**Kick-off: six-rotor camera aircraft that packs down**

Film crews, survey firms and university labs who buy from our catalogue want an aircraft that one person can carry to a site in a car, unpack and fly. We will supply a six-rotor camera aircraft, 850 mm between opposite motors, complete with a stabilised camera mount. Plan for 200 a year.

Needs:

- Lift a 6 kg load slung beneath it, up to 200 mm tall, with the aircraft standing over it.
- Weigh no more than 6 kg ready to fly without that load.
- Hover for 15 minutes with only the camera.
- Pack into a 600 mm cube, propellers on, without tools.
- Bear 50 kg standing on its landing gear.
- Point the camera straight down, 25° up and 120° to either side, and hold the horizon through 40° of roll.
- Fly outdoors in dry weather.
- Let the buyer change a damaged arm with hand tools.

It must fit:

- our stocked motor: four M3 holes on a 25 mm circle, up to 25 N of thrust;
- 22.2 V six-cell packs, which these customers already charge;
- the common action camera body, 59 x 41 x 21 mm.

We are a small machining and assembly shop. We stock no carbon-fibre sheet, and final assembly is by hand.

The designer's answer:

**What the brief asks of the structure**

- Lift: six motors give 6 x 25 = 150 N. I budget 4,450 g, but the parts as drawn come to about 5,070 g, an estimate until weighed. I size with the larger figure. With 6 kg aboard the weight is 11.07 x 9.81 = 109 N, so thrust is 1.4 times weight.
- Standing: 50 kg is 490 N, or 122.5 N a leg.
- Packing: half the box is 300 mm, which decides how the arms move.

**Decisions**

1. **The arms fold down.** A side arm measures 321 mm from pivot to motor. Swung level alongside the body, its motor would lie outside the 300 mm half-box. Folded up from a pivot 375 mm high, it would reach about 696 mm. Detachable arms would mean 18 motor connections at every flight. Folded down, the arms use the height that the gear needs anyway. The side arms fold 85° and the other four 90°.

2. **Propellers of 381 mm.** Neighbouring motors are 425 mm apart, which leaves 44 mm between tips. A 406 mm propeller would leave 19 mm. For packing, the blades are parked at staggered angles so that neighbours pass over each other.

3. **Carbon tubes for arms, 20 mm outside and 18 mm inside.** Full thrust bends a side arm by 25 x 290.5 = 7.3 N m at its root clamp. With a section modulus of 270 mm³ that is 27 MPa. The corner hinges stand 144 mm from the centre and the side ones 104 mm, to suit a 245 x 180 mm centre section. Hence two tube lengths, 301.5 and 341.5 mm.

4. **Ledges take the thrust; the latch doesn't.** Thrust puts 25 x 321 = 8.0 N m on a side hinge. The cheeks' tails press on two ledges of the fork, 30 mm behind the pivot, with 268 N in all. A latch pin 18 mm from the pivot would have to bear 446 N. The pin holds the arm up against its own weight, about 32 N for motor and propeller at 1 g. A 5° ramp in each cheek lets the sprung pin wedge out play, with 1.5 mm of travel spare for wear. The fork is 6061-T6, the cheeks 7075-T6 and the pin 420 stainless steel. The pivot is a 4 mm shoulder screw in plastic bushes.

5. **Two plates, 35 mm apart, hold the electronics.** The lower is 3 mm thick and the upper 1.5 mm. Forks and standoffs tie them together. The speed controllers lie between them rather than under the motors, which keeps 156 g off the arm ends. The openings give air; dry-weather use needs no sealing.

6. **Battery and camera share two rails.** A 70 x 170 x 60 mm pack can't go in a 35 mm gap, so it hangs below, 32 mm behind the centre. The camera mount hangs 185 mm ahead. Both slide on 10 mm carbon tubes for balance. The slung load uses four M4 holes, 88 x 54 mm apart, in the battery tray. Pack and load put 37 N on each rail. For heavy loads the tray slides forward to the centre. Between hangers 222 mm apart that bends each rail by 37 x 222 / 4 = 2.1 N m, or 35 MPa.

7. **Splayed legs.** Upright legs from the same sockets would set the skids 137 mm apart. At 17.5° they stand 352 mm apart. The plate is 350 mm up, which leaves about 252 mm under the strapped battery.

8. **Plates in carbon sheet.** If the skids slide freely, each leg twists its socket by 122.5 x 107 = 13.1 N m. A plate strip as wide as the socket, 29 x 3 mm, sees about 300 MPa, and 424 MPa at the inner screws, where the lever is 117 mm and two holes narrow it to 22.6 mm. Load spreads beyond that strip, but I don't accept it in phenolic laminate, the sheet that we can rout, which breaks at about 130 MPa. The plates are therefore woven carbon, ordered with at least 600 MPa in bending along and across the plate. We stock none, so the supplier cuts them to our outlines.

9. **Three camera axes, driven directly.** Panning 120° rules out a two-axis mount. The pitch axis runs through the camera's middle. The camera's 69 g lies 12 mm to one side of the roll axis, and the 29 g pitch motor 30 mm to the other, so these two nearly cancel. The arm, cap and cradle on the motor's side leave about 0.01 N m by estimate, against 0.03 N m rated. Each motor has two ball bearings. Stops protect the leads, and rubber balls isolate the mount from the rails.

**Power and wiring**

- The pack is 10 Ah. I estimate 25 A in a hover, 70 to 90 A with the full load and 120 A at full thrust.
- Full thrust is 20 A a motor, against 22 A for the motor and 40 A for its controller. The battery plug bears 150 A.
- Motor torque is 0.35 N m rated and 0.5 peak. At 380 KV, 20 A gives 0.50 N m, and 15 A, the upper estimate with the full load, gives 0.38, over the rating. The propeller's demand is to be measured; if it is that high, the pitch must come down.
- The main lead has no fuse, since a blown one would stop all six rotors. Small branches have their own.
- Phase wires run through rubber bushes in the forks and inside the tubes. Camera leads run through hollow shafts and grooved arms.

**Making**

- Plates: routed from carbon sheet by its supplier, with no tooling for each shape.
- Tube clamps and skid tees: moulded in PA6-GF30. The 4,800 root clamp halves a year justify a mould; their draft is 1°. The clamps at the motor end have draft only in their bolt holes yet, and need it on their outer walls before tooling.
- Forks and rail clamps: cut from aluminium profile, then machined.
- Cheeks: laser cut, with the pivot, notch and window machined in one set-up.
- Leg sockets, rail hangers and the gimbal's case, arms and cradle: milled. Propeller caps, sleeve rings and mast feet: turned.
- Skid sleeves and end caps: pressed in moulds.
- Dome: vacuum formed. Its ring: sintered nylon.
- Bought: tubes cut to length, motors, propellers, electronics except the distribution board, rubber balls, grommets and bushes, and fasteners.

**Assembly and service**

1. Screw forks, standoffs and leg sockets to the bottom plate.
2. Build the rail rack and screw it underneath.
3. Lay in the harness, soldered and tested on the bench.
4. Build the arms, hang them on their pivots and plug in the phase wires.
5. Close with the top deck, then fit masts, receivers and dome.
6. Clamp in the gear, slide on the gimbal, strap in the battery and balance.
7. Check the motors' directions, then fit the propellers.

To change an arm, the buyer takes off the dome, unplugs the autopilot, frees the mast feet and lifts the top deck. Then the arm's wires are unplugged, and its two keeper screws and the pivot screw drawn. Hexagon keys, a 5.5 mm socket and a cross-head screwdriver do it.

**Check against the brief**

- 850 mm between motors: met nominally; the arms' 2° rise makes it 849 mm.
- 6 kg load: thrust is 1.4 times weight by calculation. Flight is to be tested. If a motor fails and the opposite one is throttled back for balance, the other four give 100 N, less than the full weight, and the aircraft comes down. This hazard stays open: four motors would need over 27 N each. Unless motor or load changes, the handbook must require that people are kept clear whenever it flies with a slung load, and the client has yet to agree to that.
- 200 mm tall load: met, with about 252 mm.
- 6 kg ready to fly: met, at about 5.1 kg estimated.
- 15 minutes' hover: 80% of 10 Ah at 25 A gives 19 minutes; to be tested.
- 600 mm cube, no tools: met, about 530 mm each way. The blades must be parked at their staggered angles. By estimate the side blades then pass 3 mm from the legs, and the lowest tip is 5 mm off the floor; these two clearances are to be tested.
- 50 kg on the gear: to be tested. By calculation the bottom plate sees 424 MPa across its inner screw holes, against 600 MPa for the carbon sheet. The peak at the holes' edges comes on top and must be worked out before release; a thicker plate would lower it.
- Camera angles: met, with 90° down, 30° up, 150° each way and 45° of roll.
- Dry weather: there is no rain protection, and none is asked for. Wind isn't shown: the full load leaves 41 N of thrust for gusts, and the wind limit has to be calculated and flown.
- Arm change: met, but the top deck must come off.
- Motor, pack voltage and camera: met, with four M3 clearance holes on a 25 mm circle, six-cell controllers and a cradle for 59 x 41 x 21 mm.
- 200 a year: suits the processes; not costed.

design.py (build123d, millimetres) builds the pieces and their assembly, and ends with product, the parts list, where each made piece names the folder of its shop programs. Its other words: bodies: what moves as one, the first standing still; joins: how the copies of a body hold; joints: a tree, each at 0 in the pose drawn; after: joints that move first; holds_by: the pair that keeps a setting, or hand, or load; stops: copies that meet at the end of a range; springs: their two ends; cables: drawn only; order: each copy with the way it comes from, and how far; show: about six seconds of the product at work; in_place: wound, tied or threaded where it sits; carries: the load of its use; yearly: how many are made in a year; spec: the ratings, loads, sizes and flows of such a product; drives: what moves each axis; tools: tool points with their payload; balances: it walks, flies, swims or balances. Part 1 of 3:

FILE: design.py
"""Six-rotor camera aircraft, 850 mm between opposite motors, with arms that fold down."""

from math import atan2, cos, degrees, hypot, radians, sin, tan

from build123d import *


SIDES = (1, -1)
CORNERS = ((1, 1), (-1, 1), (-1, -1), (1, -1))
UP = (Align.CENTER, Align.CENTER, Align.MIN)
DOWN = (Align.CENTER, Align.CENTER, Align.MAX)
PITCH = {2: 0.4, 3: 0.5, 8: 0.75}  # metric threads
CLEAR = {2: 2.2, 3: 3.2}  # close clearance holes
DRAFT, THREAD_DEEP = 1, 8

# Centre section
WHEELBASE = 850
GEAR_H = 350
PLATE_L, PLATE_W = 245, 180
BOTTOM_T, TOP_T, GAP = 3, 1.5, 35
DECK_Z = GEAR_H + BOTTOM_T
ROOF_Z = DECK_Z + GAP
TOP_Z = ROOF_Z + TOP_T
STANDOFFS = [(sx * x, sy * y) for x, y in ((38, 101), (76, 78)) for sx, sy in CORNERS]
BOTTOM_WINDOW = (48, 69)
LEAD_SLOT_Y = 50  # under the dome
BUTTON_Y, BUTTON_D = 80, 8  # safety button

# Fold hinge: x outward from the pivot, z up
PIVOT_Z = 375
SIDE_PIVOT, CORNER_PIVOT = 104, 144
ARMS = [(60 * k, CORNER_PIVOT if k % 3 else SIDE_PIVOT) for k in range(6)]
RISE = 2
FOLD = {SIDE_PIVOT: 85, CORNER_PIVOT: 90}  # further down, the side arms' blades would meet the legs
STAGGER = (0, -6, 26, 0, -4, 26)  # for folding, the blades are parked this far from square to their arms, so that neighbours pass over each other
FORK_W, LUG_T, LUG_R, STEM_W = 26, 3, 7, 8
FORK_REAR, BAR_REAR, BAR_FRONT, FOOT_FRONT = -48, -33, -27, -24
LEDGE_FRONT, LEDGE_W, LEDGE_Z = -28, 32.4, -0.9  # thrust presses the cheeks' tails on these ledges
LUG_UNDER, STEM_TOP = -8, 1
FORK_SCREWS = [(-30, 10), (-30, -10)]
STEM_SCREW = (-40, 0)
WIRE_WAY_Z, WIRE_WAY_D, BUSH_WALL = 5.8, 9, 0.7
PIVOT_D, PIVOT_L, PIVOT_STUD = 4, 32, 7  # shoulder screw 4 x 32, M3
BUSH_D, BUSH_L, BUSH_FLANGE, BUSH_FLANGE_T = 5.5, 4, 9.5, 0.75  # flanged plain bush
KEEPER_R = 9
LATCH_X, LATCH_Z, LATCH_D, LATCH_SLOT, LATCH_TRAVEL = -18, -3, 4, 4.1, 6.5  # the pin and its slot
WEDGE, WEDGE_SPARE = 5, 1.5  # the notch's ramp, and how much further the pin can follow wear
PLUNGER_D, PLUNGER_ROD, PLUNGER_PLAY, PLUNGER_EYE, PLUNGER_FRONT, PLUNGER_REAR = 6, 4, 0.1, 4.05, -14, -29.5
KNOB_D, KNOB_H, KNOB_ROUND, KNOB_THREAD, LATCH_STUD = 7, 8.5, 2, 5.3, 4.5
SPRING_D, SPRING_WIRE, SPRING_COILS, SPRING_FREE, SPRING_SEAT = 5.4, 0.5, 8, 21, -44.5
SPRING_FITTED = PLUNGER_REAR - SPRING_SEAT
DRILL_POINT = tan(radians(31))
PLUNGER_FLOOR = SPRING_SEAT + (PLUNGER_D - SPRING_D) / 2 * DRILL_POINT  # the spring centres itself in the drill's point
CHEEK_T, CHEEK_L, CHEEK_TOP, CHEEK_R, JAW_X = 2.5, 31, 9, 22, -32
CHEEK_WINDOW, CHEEK_PLAY = (10.5, 22, 3), 0.1
CHEEK_Y = FORK_W / 2 + BUSH_FLANGE_T + CHEEK_PLAY
LATCH_L = 2 * (CHEEK_Y + CHEEK_T) + 0.6
ROOT_CLAMPS, ROOT_BOLT = (10.8, 27.5), 12.6
HINGE_NOTCH_W = 41

# Arm
ARM_D, TUBE_WALL = 20, 1
TUBE_Z, TUBE_START, TUBE_PAST = -6.5, 7.5, 28
CLAMP_T, CLAMP_SEAT, POST_D, SPLIT, MOUNT_SLIT = 4, 6, 6.4, 0.6, 1.2
MOUNT_X, MOUNT_Y, MOUNT_H, MOUNT_T, UNDER_T, MOUNT_W, NOSE = 24.5, 17, 13, 2.5, 1.5, 42, 40
PEG_HOLE, MOUNT_PIN_D, MOUNT_PIN_L = 2.5, 2, 10  # pegs clock the tube at its root, and a spring pin the motor mount
MOTOR_Z = TUBE_Z + MOUNT_H + MOUNT_T
LEAD_X = -16  # where the phase wires enter the tube
LAMP_X, LAMP_L, LAMP_W, LAMP_HOLE, LAMP_LEAD = 32, 54, 12, 4, 44

# Rotor
MOTOR_D, MOTOR_H, MOTOR_PCD, SHAFT_D = 49, 26, 25, 4
BASE_H, CAN_Z, CAN_H = 4, 5, 14.5
STATOR_D, STATOR_Z, STATOR_H, SLOTS, POLES, TOOTH_W = 41, 6.5, 12, 24, 22, 2.2
BEARINGS_Z, BEARING_D, BEARING_H = (2, 15), 9, 4  # 684
BEARING_SHOULDER, BEARING_BOSS = 8, 5.2  # the base bears on the outer rings, and the bell on the upper inner ring
CLIP_GROOVE_D, CLIP_GROOVE_W, CLIP_LAND = 3.2, 0.65, 1  # for a DIN 6799 clip, which carries the thrust
CLIP_Z = BEARINGS_Z[0] - CLIP_GROOVE_W
PROP_D, HUB_D, HUB_T, PROP_SCREW = 381, 21, 4.5, 6
PROP_CAP_D, PROP_CAP_T, PROP_CAP_BORE = 22, 2.5, 4.2
PROP_ANGLES = (-1, 6, 11, 80, -27, 74)
BLADE = [  # radius, leading edge, trailing edge, angle, thickness, lift of the middle
    (5, 8, -8, 0, 3.6, 0), (14, 8.5, -9, 4, 3.8, 0), (26, 12, -13, 12, 3.6, 0.3), (40, 17.5, -17.5, 18, 3.3, 0.8),
    (54, 20.5, -19, 19, 3, 1.3), (72, 20, -19.5, 17.5, 2.8, 1.9), (95, 18, -19, 15, 2.5, 2.7), (120, 15.5, -17.5, 12.5, 2.1, 3.6),
    (145, 12.5, -15.5, 10.5, 1.8, 4.5), (165, 9, -13, 9, 1.5, 5.3), (178, 5.5, -11, 8, 1.2, 5.8), (186, 1.5, -9.5, 7.5, 0.9, 6.1),
    (PROP_D / 2, -3, -7.5, 7, 0.6, 6.3)]

# Landing gear
LEG_D, LEG_Y, SPLAY = 16, 44, 17.5
SKID_D, SKID_L, SKID_X = 10, 500, 176
SLEEVE_D, SLEEVE_L, SLEEVE_Y, SLEEVE_RIBS, SLEEVE_BORE = 19, 96, 86, 6, 9.6
RING_D, RING_T, RING_BORE = 18, 3, 10.1
END_CAP_D, END_CAP_L, END_CAP_FLOOR, END_CAP_BORE = 14, 12, 2.5, 9.2
SKID_Z = SLEEVE_D / 2
LEG_SPAN = (GEAR_H - SKID_Z) / cos(radians(SPLAY))
SOCKET_X = SKID_X - LEG_SPAN * sin(radians(SPLAY))
SOCKET_D, SOCKET_L, SOCKET_FLOOR, SOCKET_FLANGE = 20, 34, 5, 8
SOCKET_BORE, SOCKET_WINDOW, SOCKET_THREAD = 16.06, 12, 6.5
SOCKET_IN, SOCKET_OUT, SOCKET_W, PINCH_W = -18, 13.5, 29, 10
SOCKET_SCREWS = [(sx * 10, sy * 10.5) for sx, sy in CORNERS]
PINCH_X, PINCH_Z = -14.4, -28
SLIT_W, SLIT_SAW, SLIT_END = 1.2, 32, (-22.5, -11)  # the slit runs the whole length of the leg's seat
TEE_L, TEE_H, TEE_WALL, TEE_FLOOR, TEE_WEB, TEE_SLIT, TEE_BOLT = 35, 28, 2.5, 7.5, 3.5, 1.5, (13.5, 11)
LEG_L = round(LEG_SPAN - SOCKET_FLOOR - TEE_FLOOR, 1)

# Payload rails and battery
RAIL_D, RAIL_L, RAIL_X, RAIL_Z, RAIL_FRONT = 10, 330, 34, 330, -213
HANGER_Y, HANGER_W, HANGER_T, HANGER_BAR, HANGER_EYE, GROMMET_D = 111, 90, 6, 15, 19, 13
HANGER_SCREWS, HANGER_WEB, GROMMET_LIP = (-41, -28, 28, 41), 1.5, 1.2
COLLAR_L = 6
COLLAR_Y = HANGER_Y - HANGER_T / 2 - GROMMET_LIP - COLLAR_L / 2
SLIDER_L, SLIDER_R, SLIDER_BORE, SLIDER_BOSS, SLIDER_LUG, SLIDER_FOOT = 36, 7, 10.1, 9, 13.5, 5.5  # the bore is reamed, so that it grips the rail before the jaws meet
SLIDER_SCREW_X, SLIDER_SCREW_Y = 10, 14
SLIDER_JAW_X, SLIDER_JAW_Y, SLIDER_SLIT_X, SLIDER_PINCH_Y = -3.5, -11.8, 2.1, -8.6  # the jaws under the rail, their slit and their screw
UNDER_RAIL_Z = RAIL_Z - SLIDER_R
TRAY_L, TRAY_T, PAD_T, PAD_W = 134, 2, 6, 60  # the pad keeps the pack clear of the clamps' jaws
PAYLOAD_HOLES, PAYLOAD_HOLE, EAR = (44, 27), 4.5, 6  # four M4 on 88 x 54, for a load that hangs under the battery
BATTERY, BATTERY_Y = (70, 170, 60), 32
BATTERY_Z = UNDER_RAIL_Z - TRAY_T - PAD_T
STRAP_L, STRAP_W, STRAP_T, STRAP_Y = 400, 20, 1.2, 50
STRAP_H = TRAY_T + PAD_T + BATTERY[2]
AERIAL_Y, AERIAL_LEAN = -95, 21

# Dome and masts
DOME_R, DOME_H, DOME_WALL, DOME_DRAFT = 62.7, 69, 1.2, 3
DOME_RING_R, DOME_RING_IN, DOME_BAND, DOME_SPIGOT, DOME_BOSS_R, DOME_SCREW_Z = 63.5, 59.5, 5, 7, 56.5, 3.5
DOME_LEAD_ANGLE, DOME_HOLE, DOME_PAD_R = 20, 2.5, 55.5
MAST_X = SIDE_PIVOT + FORK_SCREWS[0][0]
MAST_D, MAST_L, MAST_FLOOR, MAST_BORE = 4, 122, 3, 4.1
FOOT_D, FOOT_W, FOOT_T, FOOT_BODY, FOOT_H, FOOT_SET_Z = 27, 16, 2.5, 14, 36, 7
SEAT_D, SEAT_T, SEAT_H, SEAT_BORE, SEAT_HOLES_R, SEAT_HOLE = 34, 2, 11, 8, 10, 5
PUCK_D, PUCK_H, PUCK_SEAM_Z, PUCK_PANEL = 54, 14, 6.5, 27
SEAT_Z = TOP_Z + MAST_FLOOR + MAST_L - SEAT_BORE

# Electronics
THIN_T = 1.5
DAMPER_D, DAMPER_H, DAMPER_HOLE = 13, 8, 7
PILOT = (50, 82, 16)
PILOT_PLUG, PILOT_SEAT, PILOT_SOCKET_X, PILOT_SOCKET_Y = (12, 4, 7), 4, 13, (-26, -16, 0, 18, 28)
PILOT_DAMPERS = [(sx * 31, sy * 30) for sx, sy in CORNERS]
PILOT_Z = TOP_Z + DAMPER_H + THIN_T
BUZZER_AT = (46, -10)
ESC = (25, 68, 8.7)
ESC_SIDE_X, ESC_CORNER = 42.5, (21.5, 70)
BULLET_D, BULLET_L, BULLET_SLEEVE, BULLET_PITCH = 3.5, 7, 4.8, 5.5  # 3.5 mm bullet plugs
BOARD, BOARD_Y, BOARD_ROUND, BOARD_SPACER = (62, 70, 1.6), -5, 2, 20
BOARD_Z = DECK_Z + BOARD_SPACER
BOARD_SCREWS = [(sx * 10, sy * 25) for sx, sy in CORNERS]
OUTLET_PITCH, OUTLET_Y, OUTLET_SIDE, INLET_Y = 4.5, 25, (26, -12), 9
INLET_HOLE, OUTLET_HOLE = 4.8, 1.9
LOOM_AT, AUX_X, AUX_Y = (0, 19), 16, BOARD_Y - BOARD[1] / 2
SENSOR, SENSOR_Y = (17, 36, 10), 66
MAIN_LEAD, MAIN_PITCH = 6, 7.2  # 8 AWG silicone wire
PLUG, PLUG_Y, PLUG_NOSE, PLUG_GRIP, PLUG_PITCH = (26, 22, 13), 117, (23, 12, 10), 18, 12  # AS150, two poles
RADIO, RADIO_Y = (16, 52, 30), -76
RIBBON_W, RIBBON_T, RIBBON_PLUG, RIBBON_SEAT, RIBBON_Z = 8, 0.3, (10, 4, 7), 4, 4
RIBBON_BOW = 1  # the lead arches this far over its upper end, and leaves the gimbal free on its dampers

# Gimbal
GIMBAL_Y, PITCH_Z = -185, 257.5
GIMBAL_PLATE = (60, 72)
GIMBAL_DAMPERS = [(sx * 20, sy * 28) for sx, sy in CORNERS]
CASE_Z = UNDER_RAIL_Z - THIN_T - DAMPER_H
CASE, CASE_CHAMFER, CASE_WELL, CASE_FLOOR, CASE_ROOM, CASE_SCREW = (34, 46, 19.5), 9, 10, 2, 30, (6.5, 18.5)
CASE_THREAD = 5.5
GM_D, GM_BASE, GM_H, GM_BELL, GM_SCREW, GM_CAP_SCREW = 27, 4, 15.3, 11, (6.5, 4.5), 9.8
GM_BEARINGS_Z, GM_BEARING_D, GM_BEARING_H, GM_SHOULDER, GM_BOSS = (1.5, 8.5), 8, 2.5, 7.4, 5.8  # MR85
GM_CAP_H, GM_CAP_WALL, GM_CAP_FLOOR = 11, 1.2, 2
LINK_W, LINK_T, LINK_END, LINK_CORNER, LINK_BORE, GROOVE_W, GROOVE_DEEP = 14, 6, 9.5, 16, 7, 2.2, 9
LEAD_BUSH_L = (LINK_T - GROOVE_W) / 2
GM_CAP_NOTCH, SUNK_D = (LINK_W + 0.4, LINK_T + 0.2), 4.5
CAMERA, CAMERA_LEFT, LENS_X = (59, 21, 41), -17.5, 26.5
CRADLE_SIDE, CRADLE_BACK, CRADLE_RIGHT, CRADLE_H, CRADLE_NOSE = 5, 3, 15.5, 37, 8
CRADLE_WAY, CRADLE_WAY_AT, CRADLE_SLOT = 2, (CAMERA_LEFT - 2, 6.3), 17  # for the sensor's lead and the camera's plug
USB_HEAD, USB_NOSE = (6, 9, 2.5), (1.9, 6.9, 5.4)  # flat micro-B plug
TRAVEL = {"yaw": (-152, 152), "roll": (-47, 47), "pitch": (-32, 92)}  # between the stops; the controller stays 2 degrees short of each
STOP_D, STOP_SLOT, STOP_AT, STOP_REACH, STOP_SPARE, STOP_L, YAW_STOP_L = 2.5, 3, (15, -4.5), 1.8, 0.4, 22, 10  # stop pins, from a motor's axis along and across its link
STOP_HOLE = 2.49  # reamed under size, so that every m6 pin is tight
ROLL_STOP_X = ((LINK_W + STOP_D) / 2 - STOP_AT[1] * sin(radians(TRAVEL["roll"][1]))) / cos(radians(TRAVEL["roll"][1]))
STRAP_BAR_X, STRAP_BAR_W, STRAP_BAR_L, STRAP_BAR_T, STRAP_BAR_SCREW = 5.5, 8, 55, 3, 23.5
YAW_BASE_Z = CASE_Z + CASE_WELL
GIMBAL_SOCKET, GIMBAL_SOCKET_Z = (12, 8, 5), YAW_BASE_Z + CASE_FLOOR + 5.5
YAW_LINK_Z = YAW_BASE_Z - GM_H - LINK_T / 2
PITCH_BASE_X = CAMERA_LEFT - CRADLE_SIDE - GM_H
ROLL_LINK = (LINK_T / 2 - PITCH_BASE_X, 37, 20)  # from its driving motor's axis out, on to the next axis, and its tail
YAW_LINK = (ROLL_LINK[1] + LINK_T + GM_H, YAW_LINK_Z - PITCH_Z, LINK_END)
YAW_LINK_STOPS, ROLL_LINK_STOPS = [(0, STOP_AT[0])], [(0, ROLL_STOP_X), (0, -ROLL_STOP_X), (1, STOP_AT[0])]  # at which end, and how far along


def facing(point, way):
    """The place at a point whose z axis runs along a way."""
    return Plane(origin=point, z_dir=way).location


def polar(radius, angle):
    return radius * cos(radians(angle)), radius * sin(radians(angle))


def tapped(d, depth):
    """A blind tapped hole down from each current location, drilled three pitches deeper."""
    Cylinder(d / 2, depth, align=DOWN, mode=Mode.SUBTRACT)
    Cylinder((d - PITCH[d]) / 2, depth + 3 * PITCH[d], align=DOWN, mode=Mode.SUBTRACT)


def section(*points):
    """Half the section of a round piece, from (radius, height) points."""
    with BuildSketch(Plane.XZ) as sketch:
        Polygon(*points, align=None)
    return sketch.sketch


def rounded(*points):
    """A flat outline from (x, y) points; a third number rounds that corner."""
    with BuildSketch() as sketch:
        Polygon(*[p[:2] for p in points], align=None)
        for x, y, radius in [p for p in points if len(p) == 3]:
            fillet(sketch.vertices().sort_by_distance((x, y, 0))[0], radius)
    return sketch.sketch


def four_times(*points):
    """The points of an outline that is alike in all four quarters, from those of the first."""
    return [(sx * x, sy * y, *rest) for sx, sy in CORNERS for x, y, *rest in points[::sx * sy]]


def octagon(width, length, corner, radius):
    return rounded(*four_times((width / 2, length / 2 - corner, radius), (width / 2 - corner, length / 2, radius)))


def quartered(x, y):
    return [(sx * x, sy * y) for sx, sy in CORNERS]


PIVOTS = [Rot(0, 0, angle) * Pos(radius, 0, 0) for angle, radius in ARMS]  # in plan
LEG_SCREWS = [(sx * SOCKET_X + x, sy * LEG_Y + y) for sx, sy in CORNERS for x, y in SOCKET_SCREWS]
HANGER_HOLES = [(x, sy * HANGER_Y) for sy in SIDES for x in HANGER_SCREWS]
SLIDER_HOLES = quartered(RAIL_X - SLIDER_SCREW_X, SLIDER_SCREW_Y)
DOME_BOSSES = [Rot(0, 0, 45 + 90 * k) for k in range(4)]
DOME_PADS = [Rot(0, 0, 90 * s) for s in SIDES]


# Centre section

def make_bottom_plate():
    side, corner = [pivot - CHEEK_R * tan(radians(FOLD[pivot] - RISE) / 2) for pivot in (SIDE_PIVOT, CORNER_PIVOT)]  # the folded cheeks stop on these edges
    corner -= 0.2  # the corner arms meet their keeper screws first
    outer, inner = [(Rot(0, 0, 60) * Pos(corner, y)).position for y in (-24, HINGE_NOTCH_W / 2)]
    nose = inner.X + (PLATE_L / 2 - inner.Y) * tan(radians(30))
    outline = rounded(*four_times((side, HINGE_NOTCH_W / 2, 1.5), (PLATE_W / 2, HINGE_NOTCH_W / 2, 3), (PLATE_W / 2, 60, 30),
                                  (outer.X, outer.Y, 5), (inner.X, inner.Y, 1.5), (nose, PLATE_L / 2, 2)))
    with BuildPart() as plate:
        with BuildSketch():
            add(outline)
            with Locations(*quartered(*BOTTOM_WINDOW)):
                RectangleRounded(18, 14, 4, mode=Mode.SUBTRACT)
        extrude(amount=BOTTOM_T)
        with Locations(*[pivot * Pos(*p) for pivot in PIVOTS for p in (*FORK_SCREWS, STEM_SCREW)]):
            Hole(CLEAR[3] / 2)
        with Locations(*STANDOFFS, *LEG_SCREWS, *HANGER_HOLES, *BOARD_SCREWS):
            Hole(CLEAR[3] / 2)
    return plate.part


def make_top_plate():
    outline = rounded(*four_times((PLATE_W / 2, 35, 120), (76, 108, 20), (58, PLATE_L / 2, 20)))
    with BuildPart() as plate:
        with BuildSketch():
            add(outline)
            with Locations(*[pivot * Pos(JAW_X / 2 + 1, s * (CHEEK_Y + CHEEK_T / 2)) for pivot in PIVOTS for s in SIDES]):
                SlotOverall(-JAW_X, CHEEK_T + 1.2, mode=Mode.SUBTRACT)  # the cheeks' tails swing through
            with Locations(*[pivot * Pos(-31, 0) for k, pivot in enumerate(PIVOTS) if k % 3]):
                RectangleRounded(15, 11, 1.5, mode=Mode.SUBTRACT)
            with Locations(*quartered(78, 34)):
                RectangleRounded(9, 20, 1.5, mode=Mode.SUBTRACT)
            with Locations(*quartered(68.5, 34), *quartered(62, 36)):
                SlotOverall(22, 3, rotation=90, mode=Mode.SUBTRACT)
            with Locations(*quartered(68, 66)):
                SlotOverall(12, 9, mode=Mode.SUBTRACT)
            with Locations(*quartered(32, 110)):
                SlotOverall(18, 3.5, mode=Mode.SUBTRACT)
            with Locations((0, 106), (0, -106)):
                SlotOverall(15, 4.5, mode=Mode.SUBTRACT)
            with Locations((0, LEAD_SLOT_Y), (0, -LEAD_SLOT_Y)):
                SlotOverall(20, 10, mode=Mode.SUBTRACT)
            RectangleRounded(40, 56, 8, mode=Mode.SUBTRACT)  # air for the board
        extrude(amount=TOP_T)
        with Locations(*[pivot * Pos(*p) for pivot in PIVOTS for p in FORK_SCREWS], *[boss * Pos(DOME_BOSS_R, 0) for boss in DOME_BOSSES]):
            Hole(CLEAR[3] / 2)
        with Locations(*STANDOFFS, (0, 98), (0, -98)):
            Hole(CLEAR[3] / 2)
        with Locations(*PILOT_DAMPERS):
            Hole(DAMPER_HOLE / 2)
        with Locations((0, BUTTON_Y)):
            Hole(BUTTON_D / 2 + 0.1)
    return plate.part


QUARTER = {1: (1, 1), 2: (-1, 1), 4: (-1, -1), 5: (1, -1)}  # of the corner arms


def outlet(k, offset):
    """A pad of one controller's outlet: plus, throttle and minus stand in a row."""
    if k in QUARTER:
        return QUARTER[k][0] * (ESC_CORNER[0] + offset), QUARTER[k][1] * OUTLET_Y
    turn = -1 if k else 1
    return turn * OUTLET_SIDE[0], turn * (OUTLET_SIDE[1] + offset)


def make_distribution_board():
    with BuildPart() as board:
        with BuildSketch():
            with Locations((0, BOARD_Y)):
                RectangleRounded(*BOARD[:2], BOARD_ROUND)
            with Locations(*BOARD_SCREWS):
                Circle(CLEAR[3] / 2, mode=Mode.SUBTRACT)
            with Locations(*[(s * OUTLET_PITCH, INLET_Y) for s in SIDES]):
                Circle(INLET_HOLE / 2, mode=Mode.SUBTRACT)
            with Locations(*[outlet(k, s * OUTLET_PITCH) for k in range(len(ARMS)) for s in SIDES]):
                Circle(OUTLET_HOLE / 2, mode=Mode.SUBTRACT)
        extrude(amount=BOARD[2])
    return board.part


def make_autopilot_plate():
    x, y = PILOT_DAMPERS[0]
    outline = rounded(*four_times((PILOT[0] / 2, y - 18, 8), (x + 7, y - 5, 6), (x + 7, y + 7, 7)))
    with BuildPart() as plate:
        with BuildSketch():
            add(outline)
            RectangleRounded(24, 40, 6, mode=Mode.SUBTRACT)
            with Locations(*PILOT_DAMPERS):
                Circle(DAMPER_HOLE / 2, mode=Mode.SUBTRACT)
        extrude(amount=THIN_T)
    return plate.part


def dome_section(radius, skirt=0):
    """The half section of a solid dome about the middle of the real one, with its rim that much lower."""
    middle = DOME_H - DOME_R
    x, z = polar(radius, DOME_DRAFT)
    rim = x + (middle + z + skirt) * tan(radians(DOME_DRAFT))
    with BuildSketch(Plane.XZ) as sketch:
        with BuildLine():
            Polyline((0, middle + radius), (0, -skirt), (rim, -skirt), (x, middle + z))
            CenterArc((0, middle), radius, DOME_DRAFT, 90 - DOME_DRAFT)
        make_face()
    return sketch.sketch


def make_dome():
    with BuildPart() as dome:
        revolve(dome_section(DOME_R), Axis.Z)
        revolve(dome_section(DOME_R - DOME_WALL, 1), Axis.Z, mode=Mode.SUBTRACT)
        with Locations(*[pad * facing((DOME_R, 0, DOME_SCREW_Z), (1, 0, 0)) for pad in DOME_PADS]):
            Cylinder(DOME_HOLE / 2, 8, mode=Mode.SUBTRACT)
    return dome.part


def make_dome_ring():
    top, spigot, band = DOME_BAND + DOME_SPIGOT, DOME_R - DOME_WALL, DOME_BAND - 0.3  # room for the dome's trimmed rim
    with BuildPart() as ring:
        revolve(section((DOME_RING_IN, 0), (DOME_RING_R, 0), (DOME_RING_R, band), (spigot + 0.2, band), (spigot - 0.2, top), (DOME_RING_IN, top)), Axis.Z)
        with Locations(*[boss * Pos(DOME_BOSS_R, 0) for boss in DOME_BOSSES]):
            Cylinder(4, top, align=UP)
            Box(3.5, 8, top, align=(Align.MIN, Align.CENTER, Align.MIN))
            Cylinder(1.15, 9.5, align=UP, mode=Mode.SUBTRACT)  # pilots for the tapping screws
        with Locations(*[pad * Pos(DOME_PAD_R, 0) for pad in DOME_PADS]):
            Box(DOME_RING_IN + 0.5 - DOME_PAD_R, 6, top, align=(Align.MIN, Align.CENTER, Align.MIN))
        with Locations(*[pad * facing((DOME_RING_R, 0, DOME_BAND + DOME_SCREW_Z), (1, 0, 0)) for pad in DOME_PADS]):
            Cylinder(0.85, DOME_RING_R - DOME_PAD_R, align=DOWN, mode=Mode.SUBTRACT)
        with Locations(*[Rot(0, 0, a) * Pos(DOME_RING_IN + 2, 0) for a in (DOME_LEAD_ANGLE, 180 - DOME_LEAD_ANGLE)]):
            Box(8, PILOT_PLUG[0] + 1, band, align=UP, mode=Mode.SUBTRACT)  # ways that pass the receivers' plugs
    return ring.part


FOOT_PROFILE = [(FOOT_D / 2, 0), (FOOT_D / 2, FOOT_T), (FOOT_BODY / 2, FOOT_T), (FOOT_BODY / 2, 21), (4.5, FOOT_H - 1), (3.8, FOOT_H)]
SEAT_PROFILE = [(SEAT_D / 2, SEAT_H), (SEAT_D / 2, SEAT_H - SEAT_T), (6.5, SEAT_H - SEAT_T), (3.5, 1), (3, 0)]


def make_mast_foot():
    with BuildPart() as foot:
        revolve(section((0, 0), *FOOT_PROFILE, (0, FOOT_H)), Axis.Z)
        Box(FOOT_W, 2 * FOOT_D, 3 * FOOT_H, mode=Mode.INTERSECT)
        with Locations((0, 0, MAST_FLOOR)):
            Cylinder(MAST_BORE / 2, FOOT_H, align=UP, mode=Mode.SUBTRACT)
        with Locations(*[(0, y) for _, y in FORK_SCREWS]):
            Hole(CLEAR[3] / 2)
        with Locations(facing((0, 0, FOOT_SET_Z), (1, 0, 0))):
            Cylinder(1.5, FOOT_BODY, align=UP, mode=Mode.SUBTRACT)  # M3
    return foot.part


def make_mast_seat():
    with BuildPart() as seat:
        revolve(section((0, SEAT_H), *SEAT_PROFILE, (0, 0)), Axis.Z)
        Cylinder(MAST_BORE / 2, SEAT_BORE, align=UP, mode=Mode.SUBTRACT)
        with PolarLocations(SEAT_HOLES_R, 4):
            Hole(SEAT_HOLE / 2)
        with Locations((-SEAT_HOLES_R, 0)):
            Box(SEAT_D, SEAT_HOLE, SEAT_H, align=(Align.MAX, Align.CENTER, Align.MIN), mode=Mode.SUBTRACT)  # the lead is laid in from the side
    return seat.part


def make_mast():
    with BuildPart() as mast:
        Cylinder(MAST_D / 2, MAST_L, align=UP)
    return mast.part


def tube(d, length, wall=TUBE_WALL):
    with BuildPart() as piece:
        with BuildSketch():
            Circle(d / 2)
            Circle(d / 2 - wall, mode=Mode.SUBTRACT)
        extrude(amount=length)
    return piece.part


# Fold hinge

FORK_PLAN = [(x, s * y, *r) for s in SIDES for x, y, *r in [
    (FORK_REAR, STEM_W / 2, 2), (BAR_REAR, STEM_W / 2, 2), (BAR_REAR, LEDGE_W / 2, 0.5), (LEDGE_FRONT, LEDGE_W / 2, 0.5), (LEDGE_FRONT, FORK_W / 2),
    (LUG_R + 1, FORK_W / 2), (LUG_R + 1, FORK_W / 2 - LUG_T), (BAR_FRONT, FORK_W / 2 - LUG_T, 1.5)][::s]]


def fork_side():
    """The fork from the side: foot, lug, latch slot and the arc in which the keeper screw swings."""
    foot, top = DECK_Z - PIVOT_Z, ROOF_Z - PIVOT_Z
    outline = rounded((FORK_REAR - 1, foot), (FOOT_FRONT, foot), (FOOT_FRONT, LUG_UNDER, 3.2), (-6, LUG_UNDER), (0, 0), polar(LUG_R, 72),
                      (-17, top, 10), (BAR_REAR, top), (BAR_REAR, STEM_TOP, 3.2), (FORK_REAR - 1, STEM_TOP))
    with BuildSketch() as side:
        add(outline)
        Circle(LUG_R)
        play = degrees((KEEPER_R - LUG_R - 1.5) / KEEPER_R)
        SlotArc(Edge.make_circle(KEEPER_R, start_angle=270 + RISE - FOLD[CORNER_PIVOT] + play, end_angle=270), 2 * (KEEPER_R - LUG_R), mode=Mode.SUBTRACT)
        with Locations((LATCH_X + (WEDGE_SPARE - LATCH_TRAVEL) / 2, LATCH_Z - (LATCH_SLOT - LATCH_D) / 2)):  # the pin bears on its roof
            SlotCenterToCenter(LATCH_TRAVEL + WEDGE_SPARE, LATCH_SLOT, mode=Mode.SUBTRACT)
    return side.sketch


def make_hinge_fork():
    foot = DECK_Z - PIVOT_Z
    with BuildPart() as fork:
        extrude(Pos(0, 0, foot) * rounded(*FORK_PLAN), GAP, dir=(0, 0, 1))
        extrude(Plane.XZ * fork_side(), FORK_W, both=True, mode=Mode.INTERSECT)
        with Locations(*[(BAR_REAR, s * (FORK_W / 2 + CHEEK_T), LEDGE_Z) for s in SIDES]):
            Box(FORK_W, 2 * CHEEK_T, GAP, align=UP, mode=Mode.SUBTRACT)
        with Locations(facing((0, 0, 0), (0, 1, 0))):
            Cylinder(BUSH_D / 2, 2 * FORK_W, mode=Mode.SUBTRACT)
        with Locations(facing((BAR_FRONT, 0, LATCH_Z), (1, 0, 0))):
            Cylinder(PLUNGER_D / 2, BAR_FRONT - PLUNGER_FLOOR, align=DOWN, mode=Mode.SUBTRACT)
            Cylinder(PLUNGER_ROD / 2, BAR_FRONT - FORK_REAR, align=DOWN, mode=Mode.SUBTRACT)
        with Locations(facing((PLUNGER_FLOOR, 0, LATCH_Z), (-1, 0, 0))):
            Cone(PLUNGER_D / 2, 0, PLUNGER_D / 2 * DRILL_POINT, align=UP, mode=Mode.SUBTRACT)
        with Locations(facing((BAR_FRONT, 0, WIRE_WAY_Z), (1, 0, 0))):
            Cylinder(WIRE_WAY_D / 2, 10, align=DOWN, mode=Mode.SUBTRACT)
        with Locations(*[(x, y, foot + GAP) for x, y in FORK_SCREWS], *[facing((x, y, foot), (0, 0, -1)) for x, y in (*FORK_SCREWS, STEM_SCREW)]):
            tapped(3, THREAD_DEEP)
    return fork.part


CHEEK_BOLTS = [(x, TUBE_Z + s * ROOT_BOLT) for x in ROOT_CLAMPS for s in SIDES]


def make_hinge_cheek():
    """Its tail lies on the fork's ledge; the latch pin runs up the ramp of its notch, and wedges it there."""
    def ramp(x):
        return x, LATCH_Z - LATCH_D / 2 / cos(radians(WEDGE)) + (x - LATCH_X) * tan(radians(WEDGE))
    root = LATCH_X + LATCH_D / 2 + WEDGE_SPARE + 0.5
    jaw = rounded((0, LEDGE_Z), (0, CHEEK_TOP - 0.5), (-15, CHEEK_TOP - 0.5, 8), (JAW_X, LEDGE_Z + 3.5, 2), (JAW_X, LEDGE_Z, 0.5))
    notch = rounded((JAW_X, LEDGE_Z), ramp(JAW_X), (*ramp(root), 1.6), (root, LEDGE_Z, 1.6))
    with BuildPart() as cheek:
        with BuildSketch():
            Circle(CHEEK_R)
            with Locations((-CHEEK_R, LATCH_Z)):
                Rectangle(2 * CHEEK_R, 2 * CHEEK_R, align=(Align.MIN, Align.MIN), mode=Mode.SUBTRACT)
            add(rounded((0, -CHEEK_R), (CHEEK_L, -CHEEK_R, 2), (CHEEK_L, CHEEK_TOP, 2), (-4, CHEEK_TOP), (-4, 0)))
            add(Rot(0, 0, -RISE) * jaw)
            with Locations((-10, LATCH_Z)):
                Rectangle(20, 6)
            add(Rot(0, 0, -RISE) * notch, mode=Mode.SUBTRACT)
            with Locations((sum(ROOT_CLAMPS) / 2, TUBE_Z)):
                RectangleRounded(*CHEEK_WINDOW, mode=Mode.SUBTRACT)
            with Locations((6, TUBE_Z - 1)):
                SlotOverall(15, 3, rotation=90, mode=Mode.SUBTRACT)
            with Locations((-8, -13)):
                RectangleRounded(7, 7, 2, mode=Mode.SUBTRACT)
            with Locations(*CHEEK_BOLTS):
                Circle(CLEAR[3] / 2, mode=Mode.SUBTRACT)
            Circle(PIVOT_D / 2, mode=Mode.SUBTRACT)
            with Locations((0, -KEEPER_R)):
                Circle(1.5, mode=Mode.SUBTRACT)  # M3: its screw swings in the fork's arc, and keeps the arm from folding past upright
        extrude(amount=CHEEK_T)
    return cheek.part


LATCH_END = [(r, LATCH_L / 2 + z) for r, z in ((1.15, LATCH_STUD), (1.5, LATCH_STUD - 0.35), (1.5, 1), (1.15, 1), (1.15, 0), (LATCH_D / 2, 0))]


def make_latch_pin():
    tip = LATCH_END[0][1]
    with BuildPart() as pin:
        revolve(section((0, tip), *LATCH_END, *[(r, -z) for r, z in LATCH_END[::-1]], (0, -tip)), Axis.Z)  # M3 at both ends
    return pin.part


PLUNGER_PROFILE = [(d / 2 - PLUNGER_PLAY / 2 - less, x - LATCH_X) for d, less, x in (
    (PLUNGER_ROD, 0.3, FORK_REAR - 0.5), (PLUNGER_ROD, 0, FORK_REAR - 0.2), (PLUNGER_ROD, 0, PLUNGER_REAR),
    (PLUNGER_D, 0.3, PLUNGER_REAR), (PLUNGER_D, 0, PLUNGER_REAR + 0.3), (PLUNGER_D, 0, PLUNGER_FRONT))]


def make_latch_plunger():
    """It slides in two bores of the fork, and keeps the latch pin square when only one knob is drawn."""
    with BuildPart() as plunger:
        revolve(section((0, PLUNGER_PROFILE[0][1]), *PLUNGER_PROFILE, (0, PLUNGER_PROFILE[-1][1])), Axis.Z)
        Cylinder(PLUNGER_EYE / 2, 2 * PLUNGER_D, rotation=(90, 0, 0), mode=Mode.SUBTRACT)
    return plunger.part


def make_pivot_bush():
    bore, body, end = PIVOT_D / 2 + 0.01, BUSH_D / 2 + 0.02, BUSH_FLANGE_T - BUSH_L
    with BuildPart() as bush:
        revolve(section((bore, end), (body - 0.25, end), (body, end + 0.5), (body, 0), (BUSH_FLANGE / 2, 0), (BUSH_FLANGE / 2, BUSH_FLANGE_T), (bore, BUSH_FLANGE_T)), Axis.Z)
    return bush.part


def make_latch_knob():
    with BuildPart() as knob:
        Cylinder(KNOB_D / 2, KNOB_H, align=UP)
        fillet(knob.edges().sort_by(Axis.Z)[-1], KNOB_ROUND)
        with Locations(facing((0, 0, 0), (0, 0, -1))):
            tapped(3, KNOB_THREAD)
    return knob.part


def make_latch_spring():
    return tube(SPRING_D, SPRING_FITTED, SPRING_WIRE)


def core_pin(length):
    """The room of a moulded hole for an M3 bolt, from its wide end."""
    with BuildPart() as pin:
        Cone(CLEAR[3] / 2 + length * tan(radians(0.6)), CLEAR[3] / 2, length, align=UP)
    return pin.part


def make_root_clamp():
    """Half a tube clamp: the tube runs along x through the origin, and the bolts stand either side of it."""
    height = CHEEK_Y - SPLIT / 2
    with BuildPart() as half:
        with BuildSketch(Plane.XY.offset(SPLIT / 2)):
            Rectangle(CLAMP_T, 2 * ROOT_BOLT)
        extrude(amount=height, taper=DRAFT)
        with BuildPart():  # a broad seat round the tube
            with BuildSketch(Plane.XY.offset(SPLIT / 2)):
                Rectangle(CLAMP_SEAT, 2 * ROOT_BOLT)
            extrude(amount=height, taper=DRAFT)
            Cylinder(CHEEK_Y + 0.5, 2 * POST_D, rotation=(0, 90, 0), mode=Mode.INTERSECT)
        with Locations(*[(0, s * ROOT_BOLT, SPLIT / 2) for s in SIDES]):
            Cone(POST_D / 2, POST_D / 2 - height * tan(radians(DRAFT)), height, align=UP)
            add(core_pin(height), mode=Mode.SUBTRACT)
        Cylinder(ARM_D / 2, 3 * POST_D, rotation=(0, 90, 0), mode=Mode.SUBTRACT)
        with Locations((0, 0, ARM_D / 2 - TUBE_WALL)):
            Cone(PEG_HOLE / 2 - 0.1, PEG_HOLE / 2, 2 * TUBE_WALL, align=UP)
    return half.part


def make_mount_clamp():
    """A collar between the two mount plates, slit through one post; the tube runs along x."""
    with BuildPart() as collar:
        with BuildSketch():
            Rectangle(CLAMP_T, 2 * MOUNT_Y)
            with Locations(*[(0, s * MOUNT_Y) for s in SIDES]):
                Circle(POST_D / 2)
        extrude(amount=MOUNT_H, both=True)
        Cylinder(MOUNT_H + 0.5, CLAMP_SEAT, rotation=(0, 90, 0))  # a broad seat round the tube
        Box(2 * POST_D, 2 * MOUNT_W, 2 * MOUNT_H, mode=Mode.INTERSECT)
        with Locations(*[facing((0, y, z), (0, 0, -z)) for y, z in quartered(MOUNT_Y, MOUNT_H)]):
            add(core_pin(MOUNT_H), mode=Mode.SUBTRACT)
        Cylinder(ARM_D / 2, 3 * POST_D, rotation=(0, 90, 0), mode=Mode.SUBTRACT)
        with Locations((0, MOUNT_Y)):
            Box(2 * POST_D, 2 * MOUNT_Y, MOUNT_SLIT, mode=Mode.SUBTRACT)
        Cylinder(MOUNT_PIN_D / 2, MOUNT_H, align=DOWN, mode=Mode.SUBTRACT)
    return collar.part


# Arms

def reach(pivot):
    return WHEELBASE / 2 - pivot


def arm_length(pivot):
    return reach(pivot) + TUBE_PAST - TUBE_START


def arm_holes(pivot):
    """Holes in one wall of an arm tube, as (distance from the pivot, angle from the top, diameter): phase wires, pin, pegs, and the lamp's lead."""
    lamp = [(LAMP_X + LAMP_LEAD, 180, LAMP_HOLE)] if pivot == CORNER_PIVOT else []
    pegs = [(x, 90 * s, PEG_HOLE) for x in ROOT_CLAMPS for s in SIDES]
    return [(reach(pivot) + LEAD_X, 0, WIRE_WAY_D), (reach(pivot) - MOUNT_X, 180, MOUNT_PIN_D), *pegs, *lamp]


def arm_tube(pivot):
    with BuildPart() as piece:
        add(tube(ARM_D, arm_length(pivot)))
        for x, angle, d in arm_holes(pivot):
            with Locations(facing((0, 0, x - TUBE_START), (*polar(1, angle), 0))):
                Cylinder(d / 2, ARM_D, align=UP, mode=Mode.SUBTRACT)
    return piece.part


def make_side_arm_tube():
    return arm_tube(SIDE_PIVOT)


def make_corner_arm_tube():
    return arm_tube(CORNER_PIVOT)


MOTOR_SCREWS = [polar(MOTOR_PCD / 2, 45 + 90 * k) for k in range(4)]


def make_motor_plate():
    half, end = MOUNT_W / 2, MOUNT_X + 4.5
    outline = rounded((-end - 2, half, 5), (-end - 2, -half, 5), (end, -half, 6), (NOSE, -11, 8), (NOSE, 11, 8), (end, half, 6))
    with BuildPart() as plate:
        with BuildSketch():
            add(outline)
            with Locations((NOSE - 8, 0)):
                SlotOverall(19, 7, rotation=90, mode=Mode.SUBTRACT)
            with Locations((LEAD_X - 0.5, 0)):
                SlotOverall(12, 6, rotation=90, mode=Mode.SUBTRACT)
            Circle(4, mode=Mode.SUBTRACT)  # room for the motor's circlip
            with Locations(*quartered(MOUNT_X, MOUNT_Y), *MOTOR_SCREWS, *[polar(9.5, 90 * k) for k in range(4)]):
                Circle(CLEAR[3] / 2, mode=Mode.SUBTRACT)  # motors of 25 and 19 pitch
        extrude(amount=MOUNT_T)
    return plate.part


def make_under_plate():
    with BuildPart() as plate:
        with BuildSketch():
            RectangleRounded(2 * MOUNT_X + 8, MOUNT_W, 4)
            with Locations((-13, 0), (13, 0)):
                Circle(6.5, mode=Mode.SUBTRACT)
            Circle(4, mode=Mode.SUBTRACT)
            with Locations((0, 15.5), (0, -15.5)):
                SlotOverall(32, 4, mode=Mode.SUBTRACT)
            with Locations(*quartered(MOUNT_X, MOUNT_Y)):
                Circle(CLEAR[3] / 2, mode=Mode.SUBTRACT)
        extrude(amount=UNDER_T)
    return plate.part


# Rotor: a bought outrunner, with its mounting face on z = 0

def bearing_seats(heights, d, width, shoulder):
    """A motor base's bore from its top down: two bearing seats, and the shoulder between them."""
    lower, upper = heights
    return [(d / 2, upper + width), (d / 2, upper), (shoulder / 2, upper), (shoulder / 2, lower + width), (d / 2, lower + width), (d / 2, 0)]


def make_motor_base():
    bore = bearing_seats(BEARINGS_Z, BEARING_D, BEARING_H, BEARING_SHOULDER)
    with BuildPart() as base:
        revolve(section((MOTOR_D / 2 - 4, 0), (MOTOR_D / 2 - 1, 2), (MOTOR_D / 2 - 1, BASE_H), (6, BASE_H), (6, BEARINGS_Z[1] + BEARING_H), *bore), Axis.Z)
        with BuildSketch():
            with PolarLocations(-LEAD_X, 4):
                SlotOverall(14, 6.5, rotation=90)
            with Locations(*MOTOR_SCREWS):
                Circle(1.5)
        extrude(amount=BASE_H, mode=Mode.SUBTRACT)
        with PolarLocations(MOTOR_D / 2 - 2, 8, 22.5):
            Box(4, 5, BASE_H - 1.2, align=UP, mode=Mode.SUBTRACT)  # notches under the rim
    return base.part


def stator_core():
    with BuildSketch(Plane.XY.offset(STATOR_Z)) as core:
        Circle(STATOR_D / 2)
        Circle(STATOR_D / 2 - 1.2, mode=Mode.SUBTRACT)
        with PolarLocations(STATOR_D / 2, SLOTS, 180 / SLOTS):
            Rectangle(4, 1, mode=Mode.SUBTRACT)
        with PolarLocations(15, SLOTS):
            Rectangle(9.6, TOOTH_W)
        Circle(11)
        Circle(6, mode=Mode.SUBTRACT)
    return core.sketch


def make_motor_stator():
    with BuildPart() as stator:
        extrude(stator_core(), STATOR_H)
    return stator.part


def make_motor_windings():
    with BuildPart() as coils:
        with BuildSketch(Plane.XY.offset(STATOR_Z - 1.6)):
            Circle(STATOR_D / 2 - 1.4)
            Circle(11.2, mode=Mode.SUBTRACT)
        extrude(amount=STATOR_H + 3.2)
        with Locations((0, 0, STATOR_Z - 0.8)):
            with PolarLocations(15, SLOTS, 180 / SLOTS):
                Box(10, 0.5, 2 * STATOR_H, align=UP, mode=Mode.SUBTRACT)
        extrude(stator_core(), STATOR_H, mode=Mode.SUBTRACT)
    return coils.part


def make_motor_bearing():
    return tube(BEARING_D, BEARING_H, (BEARING_D - SHAFT_D) / 2 - 0.02)


def make_motor_can():
    with BuildPart() as can:
        with BuildSketch(Plane.XY.offset(CAN_Z)):
            Circle(MOTOR_D / 2)
            Circle(MOTOR_D / 2 - 1.5, mode=Mode.SUBTRACT)
        extrude(amount=CAN_H)
        with Locations((0, 0, STATOR_Z)):
            with PolarLocations(STATOR_D / 2 + 1.6, POLES):
                Box(2.4, 4.8, STATOR_H, align=UP)  # magnets
    return can.part


def make_motor_bell():
    rim, r = CAN_Z + CAN_H, MOTOR_D / 2
    window = rounded((10.5, -3, 1.5), (19.5, -8.6, 2), (22.6, 0, 16), (19.5, 8.6, 2), (10.5, 3, 1.5))
    end, seat = CLIP_Z - CLIP_LAND, BEARINGS_Z[1] + BEARING_H
    shaft = [(0, end), (SHAFT_D / 2, end), (SHAFT_D / 2, CLIP_Z), (CLIP_GROOVE_D / 2, CLIP_Z), (CLIP_GROOVE_D / 2, BEARINGS_Z[0]), (SHAFT_D / 2, BEARINGS_Z[0]), (SHAFT_D / 2, seat)]
    with BuildPart() as bell:
        revolve(section(*shaft, (BEARING_BOSS / 2, seat), (BEARING_BOSS / 2, rim - 0.4), (9, rim - 0.4), (9, rim + 2.5), (r - 3, rim + 1),
                        (r - 3, rim), (r, rim), (r, rim + 1.8), (r - 1.5, rim + 2.6), (9, MOTOR_H - 1.5), (9, MOTOR_H), (SHAFT_D / 2, MOTOR_H),
                        (SHAFT_D / 2, MOTOR_H + 6), (1.6, MOTOR_H + 6.4), (0, MOTOR_H + 6.4)), Axis.Z)
        with BuildSketch(Plane.XY.offset(rim - 1)):
            with PolarLocations(0, 6):
                add(window)
        extrude(amount=8, mode=Mode.SUBTRACT)
        with Locations((PROP_SCREW, 0, MOTOR_H), (-PROP_SCREW, 0, MOTOR_H)):
            Cylinder(1.5, 6, align=DOWN, mode=Mode.SUBTRACT)
    return bell.part


def make_motor_circlip():
    with BuildPart() as clip:
        with BuildSketch():
            Circle(3.5)
            Circle(CLIP_GROOVE_D / 2, mode=Mode.SUBTRACT)
            with Locations((3, 0)):
                Rectangle(4, 2.6, mode=Mode.SUBTRACT)
        extrude(amount=0.6)
    return clip.part


def aerofoil(radius, lead, trail, angle, thick, lift, hand):
    """One section of a blade that points along +x; hand is 1 if it turns anticlockwise."""
    def point(along, across):
        y = lead + (trail - lead) * along
        return radius, hand * y, HUB_T / 2 + lift + y * tan(radians(angle)) + across * thick
    upper = [(0, 0), (0.06, 0.36), (0.3, 0.62), (0.65, 0.46), (1, 0.05)]
    lower = [(1, -0.05), (0.65, -0.2), (0.3, -0.36), (0.06, -0.26), (0, 0)]
    return Wire([Edge.make_spline([Vector(point(*p)) for p in skin], parameters=[0, 0.1, 0.35, 0.68, 1]) for skin in (upper, lower[::-1])]
                + [Edge.make_line(point(*upper[-1]), point(*lower[0]))])


def propeller(hand):
    blade = Solid.make_loft([aerofoil(*row, hand) for row in BLADE])
    with BuildPart() as prop:
        Cylinder(HUB_D / 2, HUB_T, align=UP)
        with PolarLocations(0, 2):
            add(blade)
        with Locations((0, 0, HUB_T)):
            Cylinder(PROP_CAP_D / 2 + 0.5, 2, align=UP, mode=Mode.SUBTRACT)
        Hole(SHAFT_D / 2 + 0.02)
        with Locations((PROP_SCREW, 0), (-PROP_SCREW, 0)):
            Hole(CLEAR[3] / 2)
    return prop.part


def make_propeller_ccw():
    return propeller(1)


def make_propeller_cw():
    return propeller(-1)


PROP_CAP_PROFILE = [(PROP_CAP_D / 2, 0), (PROP_CAP_D / 2, PROP_CAP_T - 1), (PROP_CAP_D / 2 - 1.5, PROP_CAP_T)]


def make_propeller_cap():
    with BuildPart() as cap:
        revolve(section((0, 0), *PROP_CAP_PROFILE, (0, PROP_CAP_T)), Axis.Z)
        Hole(PROP_CAP_BORE / 2)
        with Locations((PROP_SCREW, 0), (-PROP_SCREW, 0)):
            Hole(CLEAR[3] / 2)
    return cap.part


# Landing gear

SOCKET_TOP = Rot(0, SPLAY, 0)  # the face that lies on the bottom plate, in the socket's own frame


def socket_flange():
    return rounded(*[(x, s * SOCKET_W / 2, 3) for s in SIDES for x in (SOCKET_IN, SOCKET_OUT)[::s]])


def socket_barrel():
    with BuildSketch() as barrel:
        Circle(SOCKET_D / 2)
        Rectangle(-SOCKET_IN, PINCH_W, align=(Align.MAX, Align.CENTER))
        fillet(barrel.vertices().filter_by_position(Axis.X, SOCKET_IN + 1, -1), 5.5)
    return barrel.sketch


def make_leg_socket():
    with BuildPart() as socket:
        extrude(Pos(0, 0, -SOCKET_FLANGE) * socket_flange(), 2 * SOCKET_FLANGE, dir=(0, 0, 1))
        extrude(Pos(0, 0, -SOCKET_L) * socket_barrel(), SOCKET_L - SOCKET_FLANGE, dir=(0, 0, 1))
        split(bisect_by=Plane(SOCKET_TOP), keep=Keep.BOTTOM)
        with Locations((0, 0, -SOCKET_FLOOR)):
            Cylinder(SOCKET_BORE / 2, SOCKET_L, align=DOWN, mode=Mode.SUBTRACT)
        Cylinder(SOCKET_WINDOW / 2, SOCKET_L, mode=Mode.SUBTRACT)
        chamfer(socket.faces().sort_by(Axis.Z)[0].inner_wires()[0].edges(), 0.4)
        with BuildSketch(Plane.XZ):
            with Locations((SLIT_END[0], SLIT_END[1] - 10)):
                SlotCenterToCenter(20, SLIT_SAW, rotation=90)
        extrude(amount=SLIT_W / 2, both=True, mode=Mode.SUBTRACT)
        with Locations(facing((PINCH_X, 0, PINCH_Z), (0, 1, 0))):
            Cylinder(CLEAR[3] / 2, 2 * PINCH_W, mode=Mode.SUBTRACT)
        with Locations(*[SOCKET_TOP * Pos(*p) for p in SOCKET_SCREWS]):
            tapped(3, SOCKET_THREAD)
    return socket.part

def make_skid_tee():
    """The skid runs along x and the leg along y; one slit through both seats lets two bolts grip both tubes."""
    skid, leg = SKID_D / 2 + TEE_WALL, LEG_D / 2 + TEE_WALL
    web = rounded((-TEE_L / 2 - 1, 0), (TEE_L / 2 + 1, 0), (TEE_L / 2 + 1, 14, 2), (9, 24), (-9, 24), (-TEE_L / 2 - 1, 14, 2))
    with BuildPart() as tee:
        Cylinder(skid, TEE_L, rotation=(0, 90, 0))
        revolve(rounded((0, 0), (skid - 1, 0), (leg, TEE_FLOOR + 1), (leg, TEE_H), (0, TEE_H)), Axis.Y)
        extrude(web, TEE_WEB, both=True, taper=DRAFT)
        Box(TEE_L, 3 * TEE_H, 3 * leg, mode=Mode.INTERSECT)
        Cylinder(SKID_D / 2, TEE_L, rotation=(0, 90, 0), mode=Mode.SUBTRACT)
        with Locations(facing((0, TEE_FLOOR, 0), (0, 1, 0))):
            Cylinder(LEG_D / 2, TEE_H, align=UP, mode=Mode.SUBTRACT)
        Box(TEE_L, TEE_H, TEE_SLIT, align=(Align.CENTER, Align.MIN, Align.CENTER), mode=Mode.SUBTRACT)
        with Locations(*[(s * TEE_BOLT[0], TEE_BOLT[1]) for s in SIDES]):
            Hole(CLEAR[3] / 2)
    return tee.part


def make_leg():
    return tube(LEG_D, LEG_L)


def make_skid():
    return tube(SKID_D, SKID_L)


def make_skid_sleeve():
    r, rib = SLEEVE_D / 2, SLEEVE_L / SLEEVE_RIBS
    ribs = [p for k in range(SLEEVE_RIBS) for p in ((r - 1, k * rib), (r, k * rib + 1.2), (r, (k + 1) * rib - 1.2))]
    with BuildPart() as sleeve:
        revolve(section((SLEEVE_BORE / 2, 0), *ribs, (r - 1, SLEEVE_L), (SLEEVE_BORE / 2, SLEEVE_L)), Axis.Z)
    return sleeve.part


RING_PROFILE = [(RING_D / 2, 0), (RING_D / 2, RING_T - 1), (RING_D / 2 - 1, RING_T)]


def make_sleeve_ring():
    with BuildPart() as ring:
        revolve(section((RING_BORE / 2, 0), *RING_PROFILE, (RING_BORE / 2, RING_T)), Axis.Z)
    return ring.part


def make_end_cap():
    with BuildPart() as cap:
        Cylinder(END_CAP_D / 2, END_CAP_L, align=UP)
        fillet(cap.edges().sort_by(Axis.Z)[-1], 2)
        Cylinder(END_CAP_BORE / 2, END_CAP_L - END_CAP_FLOOR, align=UP, mode=Mode.SUBTRACT)
    return cap.part


# Payload rails and battery

def make_rail():
    return tube(RAIL_D, RAIL_L)


def hanger_outline():
    top = GEAR_H - RAIL_Z
    with BuildSketch() as outline:
        with Locations((0, top - HANGER_BAR / 2)):
            RectangleRounded(HANGER_W, HANGER_BAR, 1)
        with Locations((RAIL_X, 0), (-RAIL_X, 0)):
            Circle(HANGER_EYE / 2)
        x, y = polar(HANGER_EYE / 2, -12)
        for s in SIDES:
            add(rounded(*[(s * RAIL_X, 0), (s * (RAIL_X + x), y), (s * HANGER_W / 2, top - HANGER_BAR + 1), (s * RAIL_X, top - HANGER_BAR + 1)][::s]))
        fillet([v for v in outline.vertices() if abs(v.Y - top + HANGER_BAR) < 0.01 and abs(v.X) < RAIL_X], 3.2)
    return outline.sketch


def make_rail_hanger():
    top = GEAR_H - RAIL_Z
    with BuildPart() as hanger:
        extrude(hanger_outline(), HANGER_T)
        with Locations((RAIL_X, 0), (-RAIL_X, 0)):
            Hole(GROMMET_D / 2)
        with BuildSketch(Plane.XY.offset(HANGER_T)):
            with Locations((0, top - HANGER_BAR / 2)):
                RectangleRounded(44, HANGER_BAR - 4, 3.5)  # lightening pocket
        extrude(amount=HANGER_WEB - HANGER_T, mode=Mode.SUBTRACT)
        with Locations(*[facing((x, top, HANGER_T / 2), (0, 1, 0)) for x in HANGER_SCREWS]):
            tapped(3, THREAD_DEEP)
    return hanger.part


def slider_section(*inner_side):
    """The outline of the rail clamps and collars: a ring, and two jaws under it that are slit apart."""
    outline = rounded((SLIDER_JAW_X, -SLIDER_R, 0.4), (SLIDER_JAW_X, SLIDER_JAW_Y, 1), (SLIDER_BOSS, SLIDER_JAW_Y, 0.4), (SLIDER_BOSS, -5, 1),
                      (SLIDER_R, -3, 2), (SLIDER_R, SLIDER_R, SLIDER_R - 0.1), (-SLIDER_R, SLIDER_R, SLIDER_R - 0.1), *inner_side)
    with BuildSketch() as profile:
        add(outline)
        Circle(SLIDER_BORE / 2, mode=Mode.SUBTRACT)
    return profile.sketch


def clamp_section():
    foot = SLIDER_FOOT - SLIDER_R  # the plates are screwed to it
    return slider_section((-SLIDER_R, foot, 1), (-SLIDER_LUG, foot, 1), (-SLIDER_LUG, -SLIDER_R, 1))


def collar_section():
    return slider_section((-SLIDER_R, -SLIDER_R, 3))


def pinch_clamp(profile, length):
    with BuildPart() as clamp:
        extrude(profile, length / 2, both=True)
        with Locations((SLIDER_SLIT_X, 0)):
            Box(SLIT_W, -SLIDER_JAW_Y, length, align=(Align.CENTER, Align.MAX, Align.CENTER), mode=Mode.SUBTRACT)
        with Locations(facing((SLIDER_SLIT_X, SLIDER_PINCH_Y, 0), (1, 0, 0))):
            Cylinder(CLEAR[3] / 2, SLIDER_BOSS, align=UP, mode=Mode.SUBTRACT)
            Cylinder(1.5, SLIDER_SLIT_X - SLIDER_JAW_X, align=DOWN, mode=Mode.SUBTRACT)  # M3
    return clamp.part


def make_rail_clamp():
    blank = pinch_clamp(clamp_section(), SLIDER_L)
    with BuildPart() as clamp:
        add(blank)
        with Locations(*[facing((-SLIDER_SCREW_X, 0, s * SLIDER_SCREW_Y), (0, 1, 0)) for s in SIDES]):
            Cylinder(1.5, 2 * SLIDER_R, mode=Mode.SUBTRACT)  # M3
    return clamp.part


def make_rail_collar():
    """One grips the rail inside each hanger, so that it can't slide in its grommets."""
    return pinch_clamp(collar_section(), COLLAR_L)


def make_battery_tray():
    edge, notch, jaws, ear = BATTERY[0] / 2 + 2.5, BATTERY[0] / 2, RAIL_X + SLIDER_JAW_X - 0.5, PAYLOAD_HOLES[0] + EAR
    clamp, (near, far) = SLIDER_L / 2 + 1.5, [STRAP_Y - s * (STRAP_W / 2 + 2) for s in SIDES]  # the clamps' jaws and the straps lie in notches
    outline = rounded(*four_times((jaws, clamp, 1.5), (ear, clamp, 5), (ear, near, 5), (notch, near, 1.5), (notch, far, 1.5), (edge, far, 0.5), (edge, TRAY_L / 2, 4)))
    with BuildPart() as tray:
        with BuildSketch():
            add(outline)
            with Locations(*quartered(12, STRAP_Y - 4)):
                SlotOverall(30, 9, rotation=90, mode=Mode.SUBTRACT)
            with Locations(*SLIDER_HOLES):
                Circle(CLEAR[3] / 2, mode=Mode.SUBTRACT)
            with Locations(*quartered(*PAYLOAD_HOLES)):
                Circle(PAYLOAD_HOLE / 2, mode=Mode.SUBTRACT)
        extrude(amount=TRAY_T)
    return tray.part


def make_battery_pad():
    with BuildPart() as pad:
        with BuildSketch():
            RectangleRounded(PAD_W, TRAY_L - 6, 4)
        extrude(amount=PAD_T)
    return pad.part


def make_battery():
    with BuildPart() as pack:
        Box(*BATTERY, align=DOWN)
        fillet(pack.edges(), 4)
    return pack.part


def strap_outline(layers):
    """Pack and tray from the front, under that many layers of strap."""
    half, grown = BATTERY[0] / 2 + layers * STRAP_T, layers * STRAP_T
    return rounded(*[(sx * half, z, r + grown) for sx in SIDES for z, r in ((grown, 0.1), (-STRAP_H - grown, 4))[::sx]])


def make_battery_strap():
    """Once round pack and tray; the rest of its length laps under the pack."""
    lap = STRAP_L - 2 * (BATTERY[0] + STRAP_H)
    inside, single, double = [strap_outline(layers) for layers in range(3)]
    with BuildPart() as strap:
        with BuildSketch(Plane.XZ):
            add(double)
            with Locations((0, (lap - BATTERY[0]) / 2 - STRAP_H)):
                Rectangle(2 * BATTERY[0], STRAP_H, align=(Align.CENTER, Align.MIN), mode=Mode.SUBTRACT)
            add(single)
            add(inside, mode=Mode.SUBTRACT)
        extrude(amount=STRAP_W / 2, both=True)
    return strap.part


# Gimbal

def stop_arc(start, travel):
    """The slot in which a stop pin swings through the travel, from its link's direction."""
    radius, angle = hypot(*STOP_AT), start - degrees(atan2(STOP_AT[1], STOP_AT[0]))
    play = degrees((STOP_SLOT - STOP_D) / 2 / radius)
    with BuildSketch() as arc:
        SlotArc(Edge.make_circle(radius, start_angle=angle + min(travel) + play, end_angle=angle + max(travel) - play), STOP_SLOT)
    return arc.sketch


def gimbal_plate(opening):
    outline = octagon(*GIMBAL_PLATE, 5, 4)
    with BuildSketch() as plate:
        add(outline)
        add(opening, mode=Mode.SUBTRACT)
        with Locations(*GIMBAL_DAMPERS):
            Circle(DAMPER_HOLE / 2, mode=Mode.SUBTRACT)
    return plate.sketch


def make_gimbal_hanger_plate():
    with BuildPart() as plate:
        extrude(gimbal_plate(octagon(CASE[0] + 4, CASE[1] + 4, CASE_CHAMFER + 1, 3)), THIN_T)
        with Locations(*SLIDER_HOLES):
            Hole(CLEAR[3] / 2)
    return plate.part


CASE_UNDER_SCREWS = [(-s * CASE_SCREW[0], s * CASE_SCREW[1]) for s in SIDES]
CASE_LID_SCREWS = [(s * CASE_SCREW[0], s * CASE_SCREW[1]) for s in SIDES]
GM_SCREWS = [(-s * GM_SCREW[0], s * GM_SCREW[1]) for s in SIDES]
YAW_SCREWS = [(y, x) for x, y in GM_SCREWS]


def make_gimbal_floating_plate():
    with BuildSketch() as opening:
        Circle(GM_D / 2 + 1)
        add(stop_arc(90, TRAVEL["yaw"]))  # the tongue between its ends stops the yaw
    with BuildPart() as plate:
        extrude(gimbal_plate(opening.sketch), THIN_T)
        with Locations(*CASE_UNDER_SCREWS):
            Hole(CLEAR[2] / 2)
    return plate.part


def case_outline():
    return octagon(*CASE[:2], CASE_CHAMFER, 3)
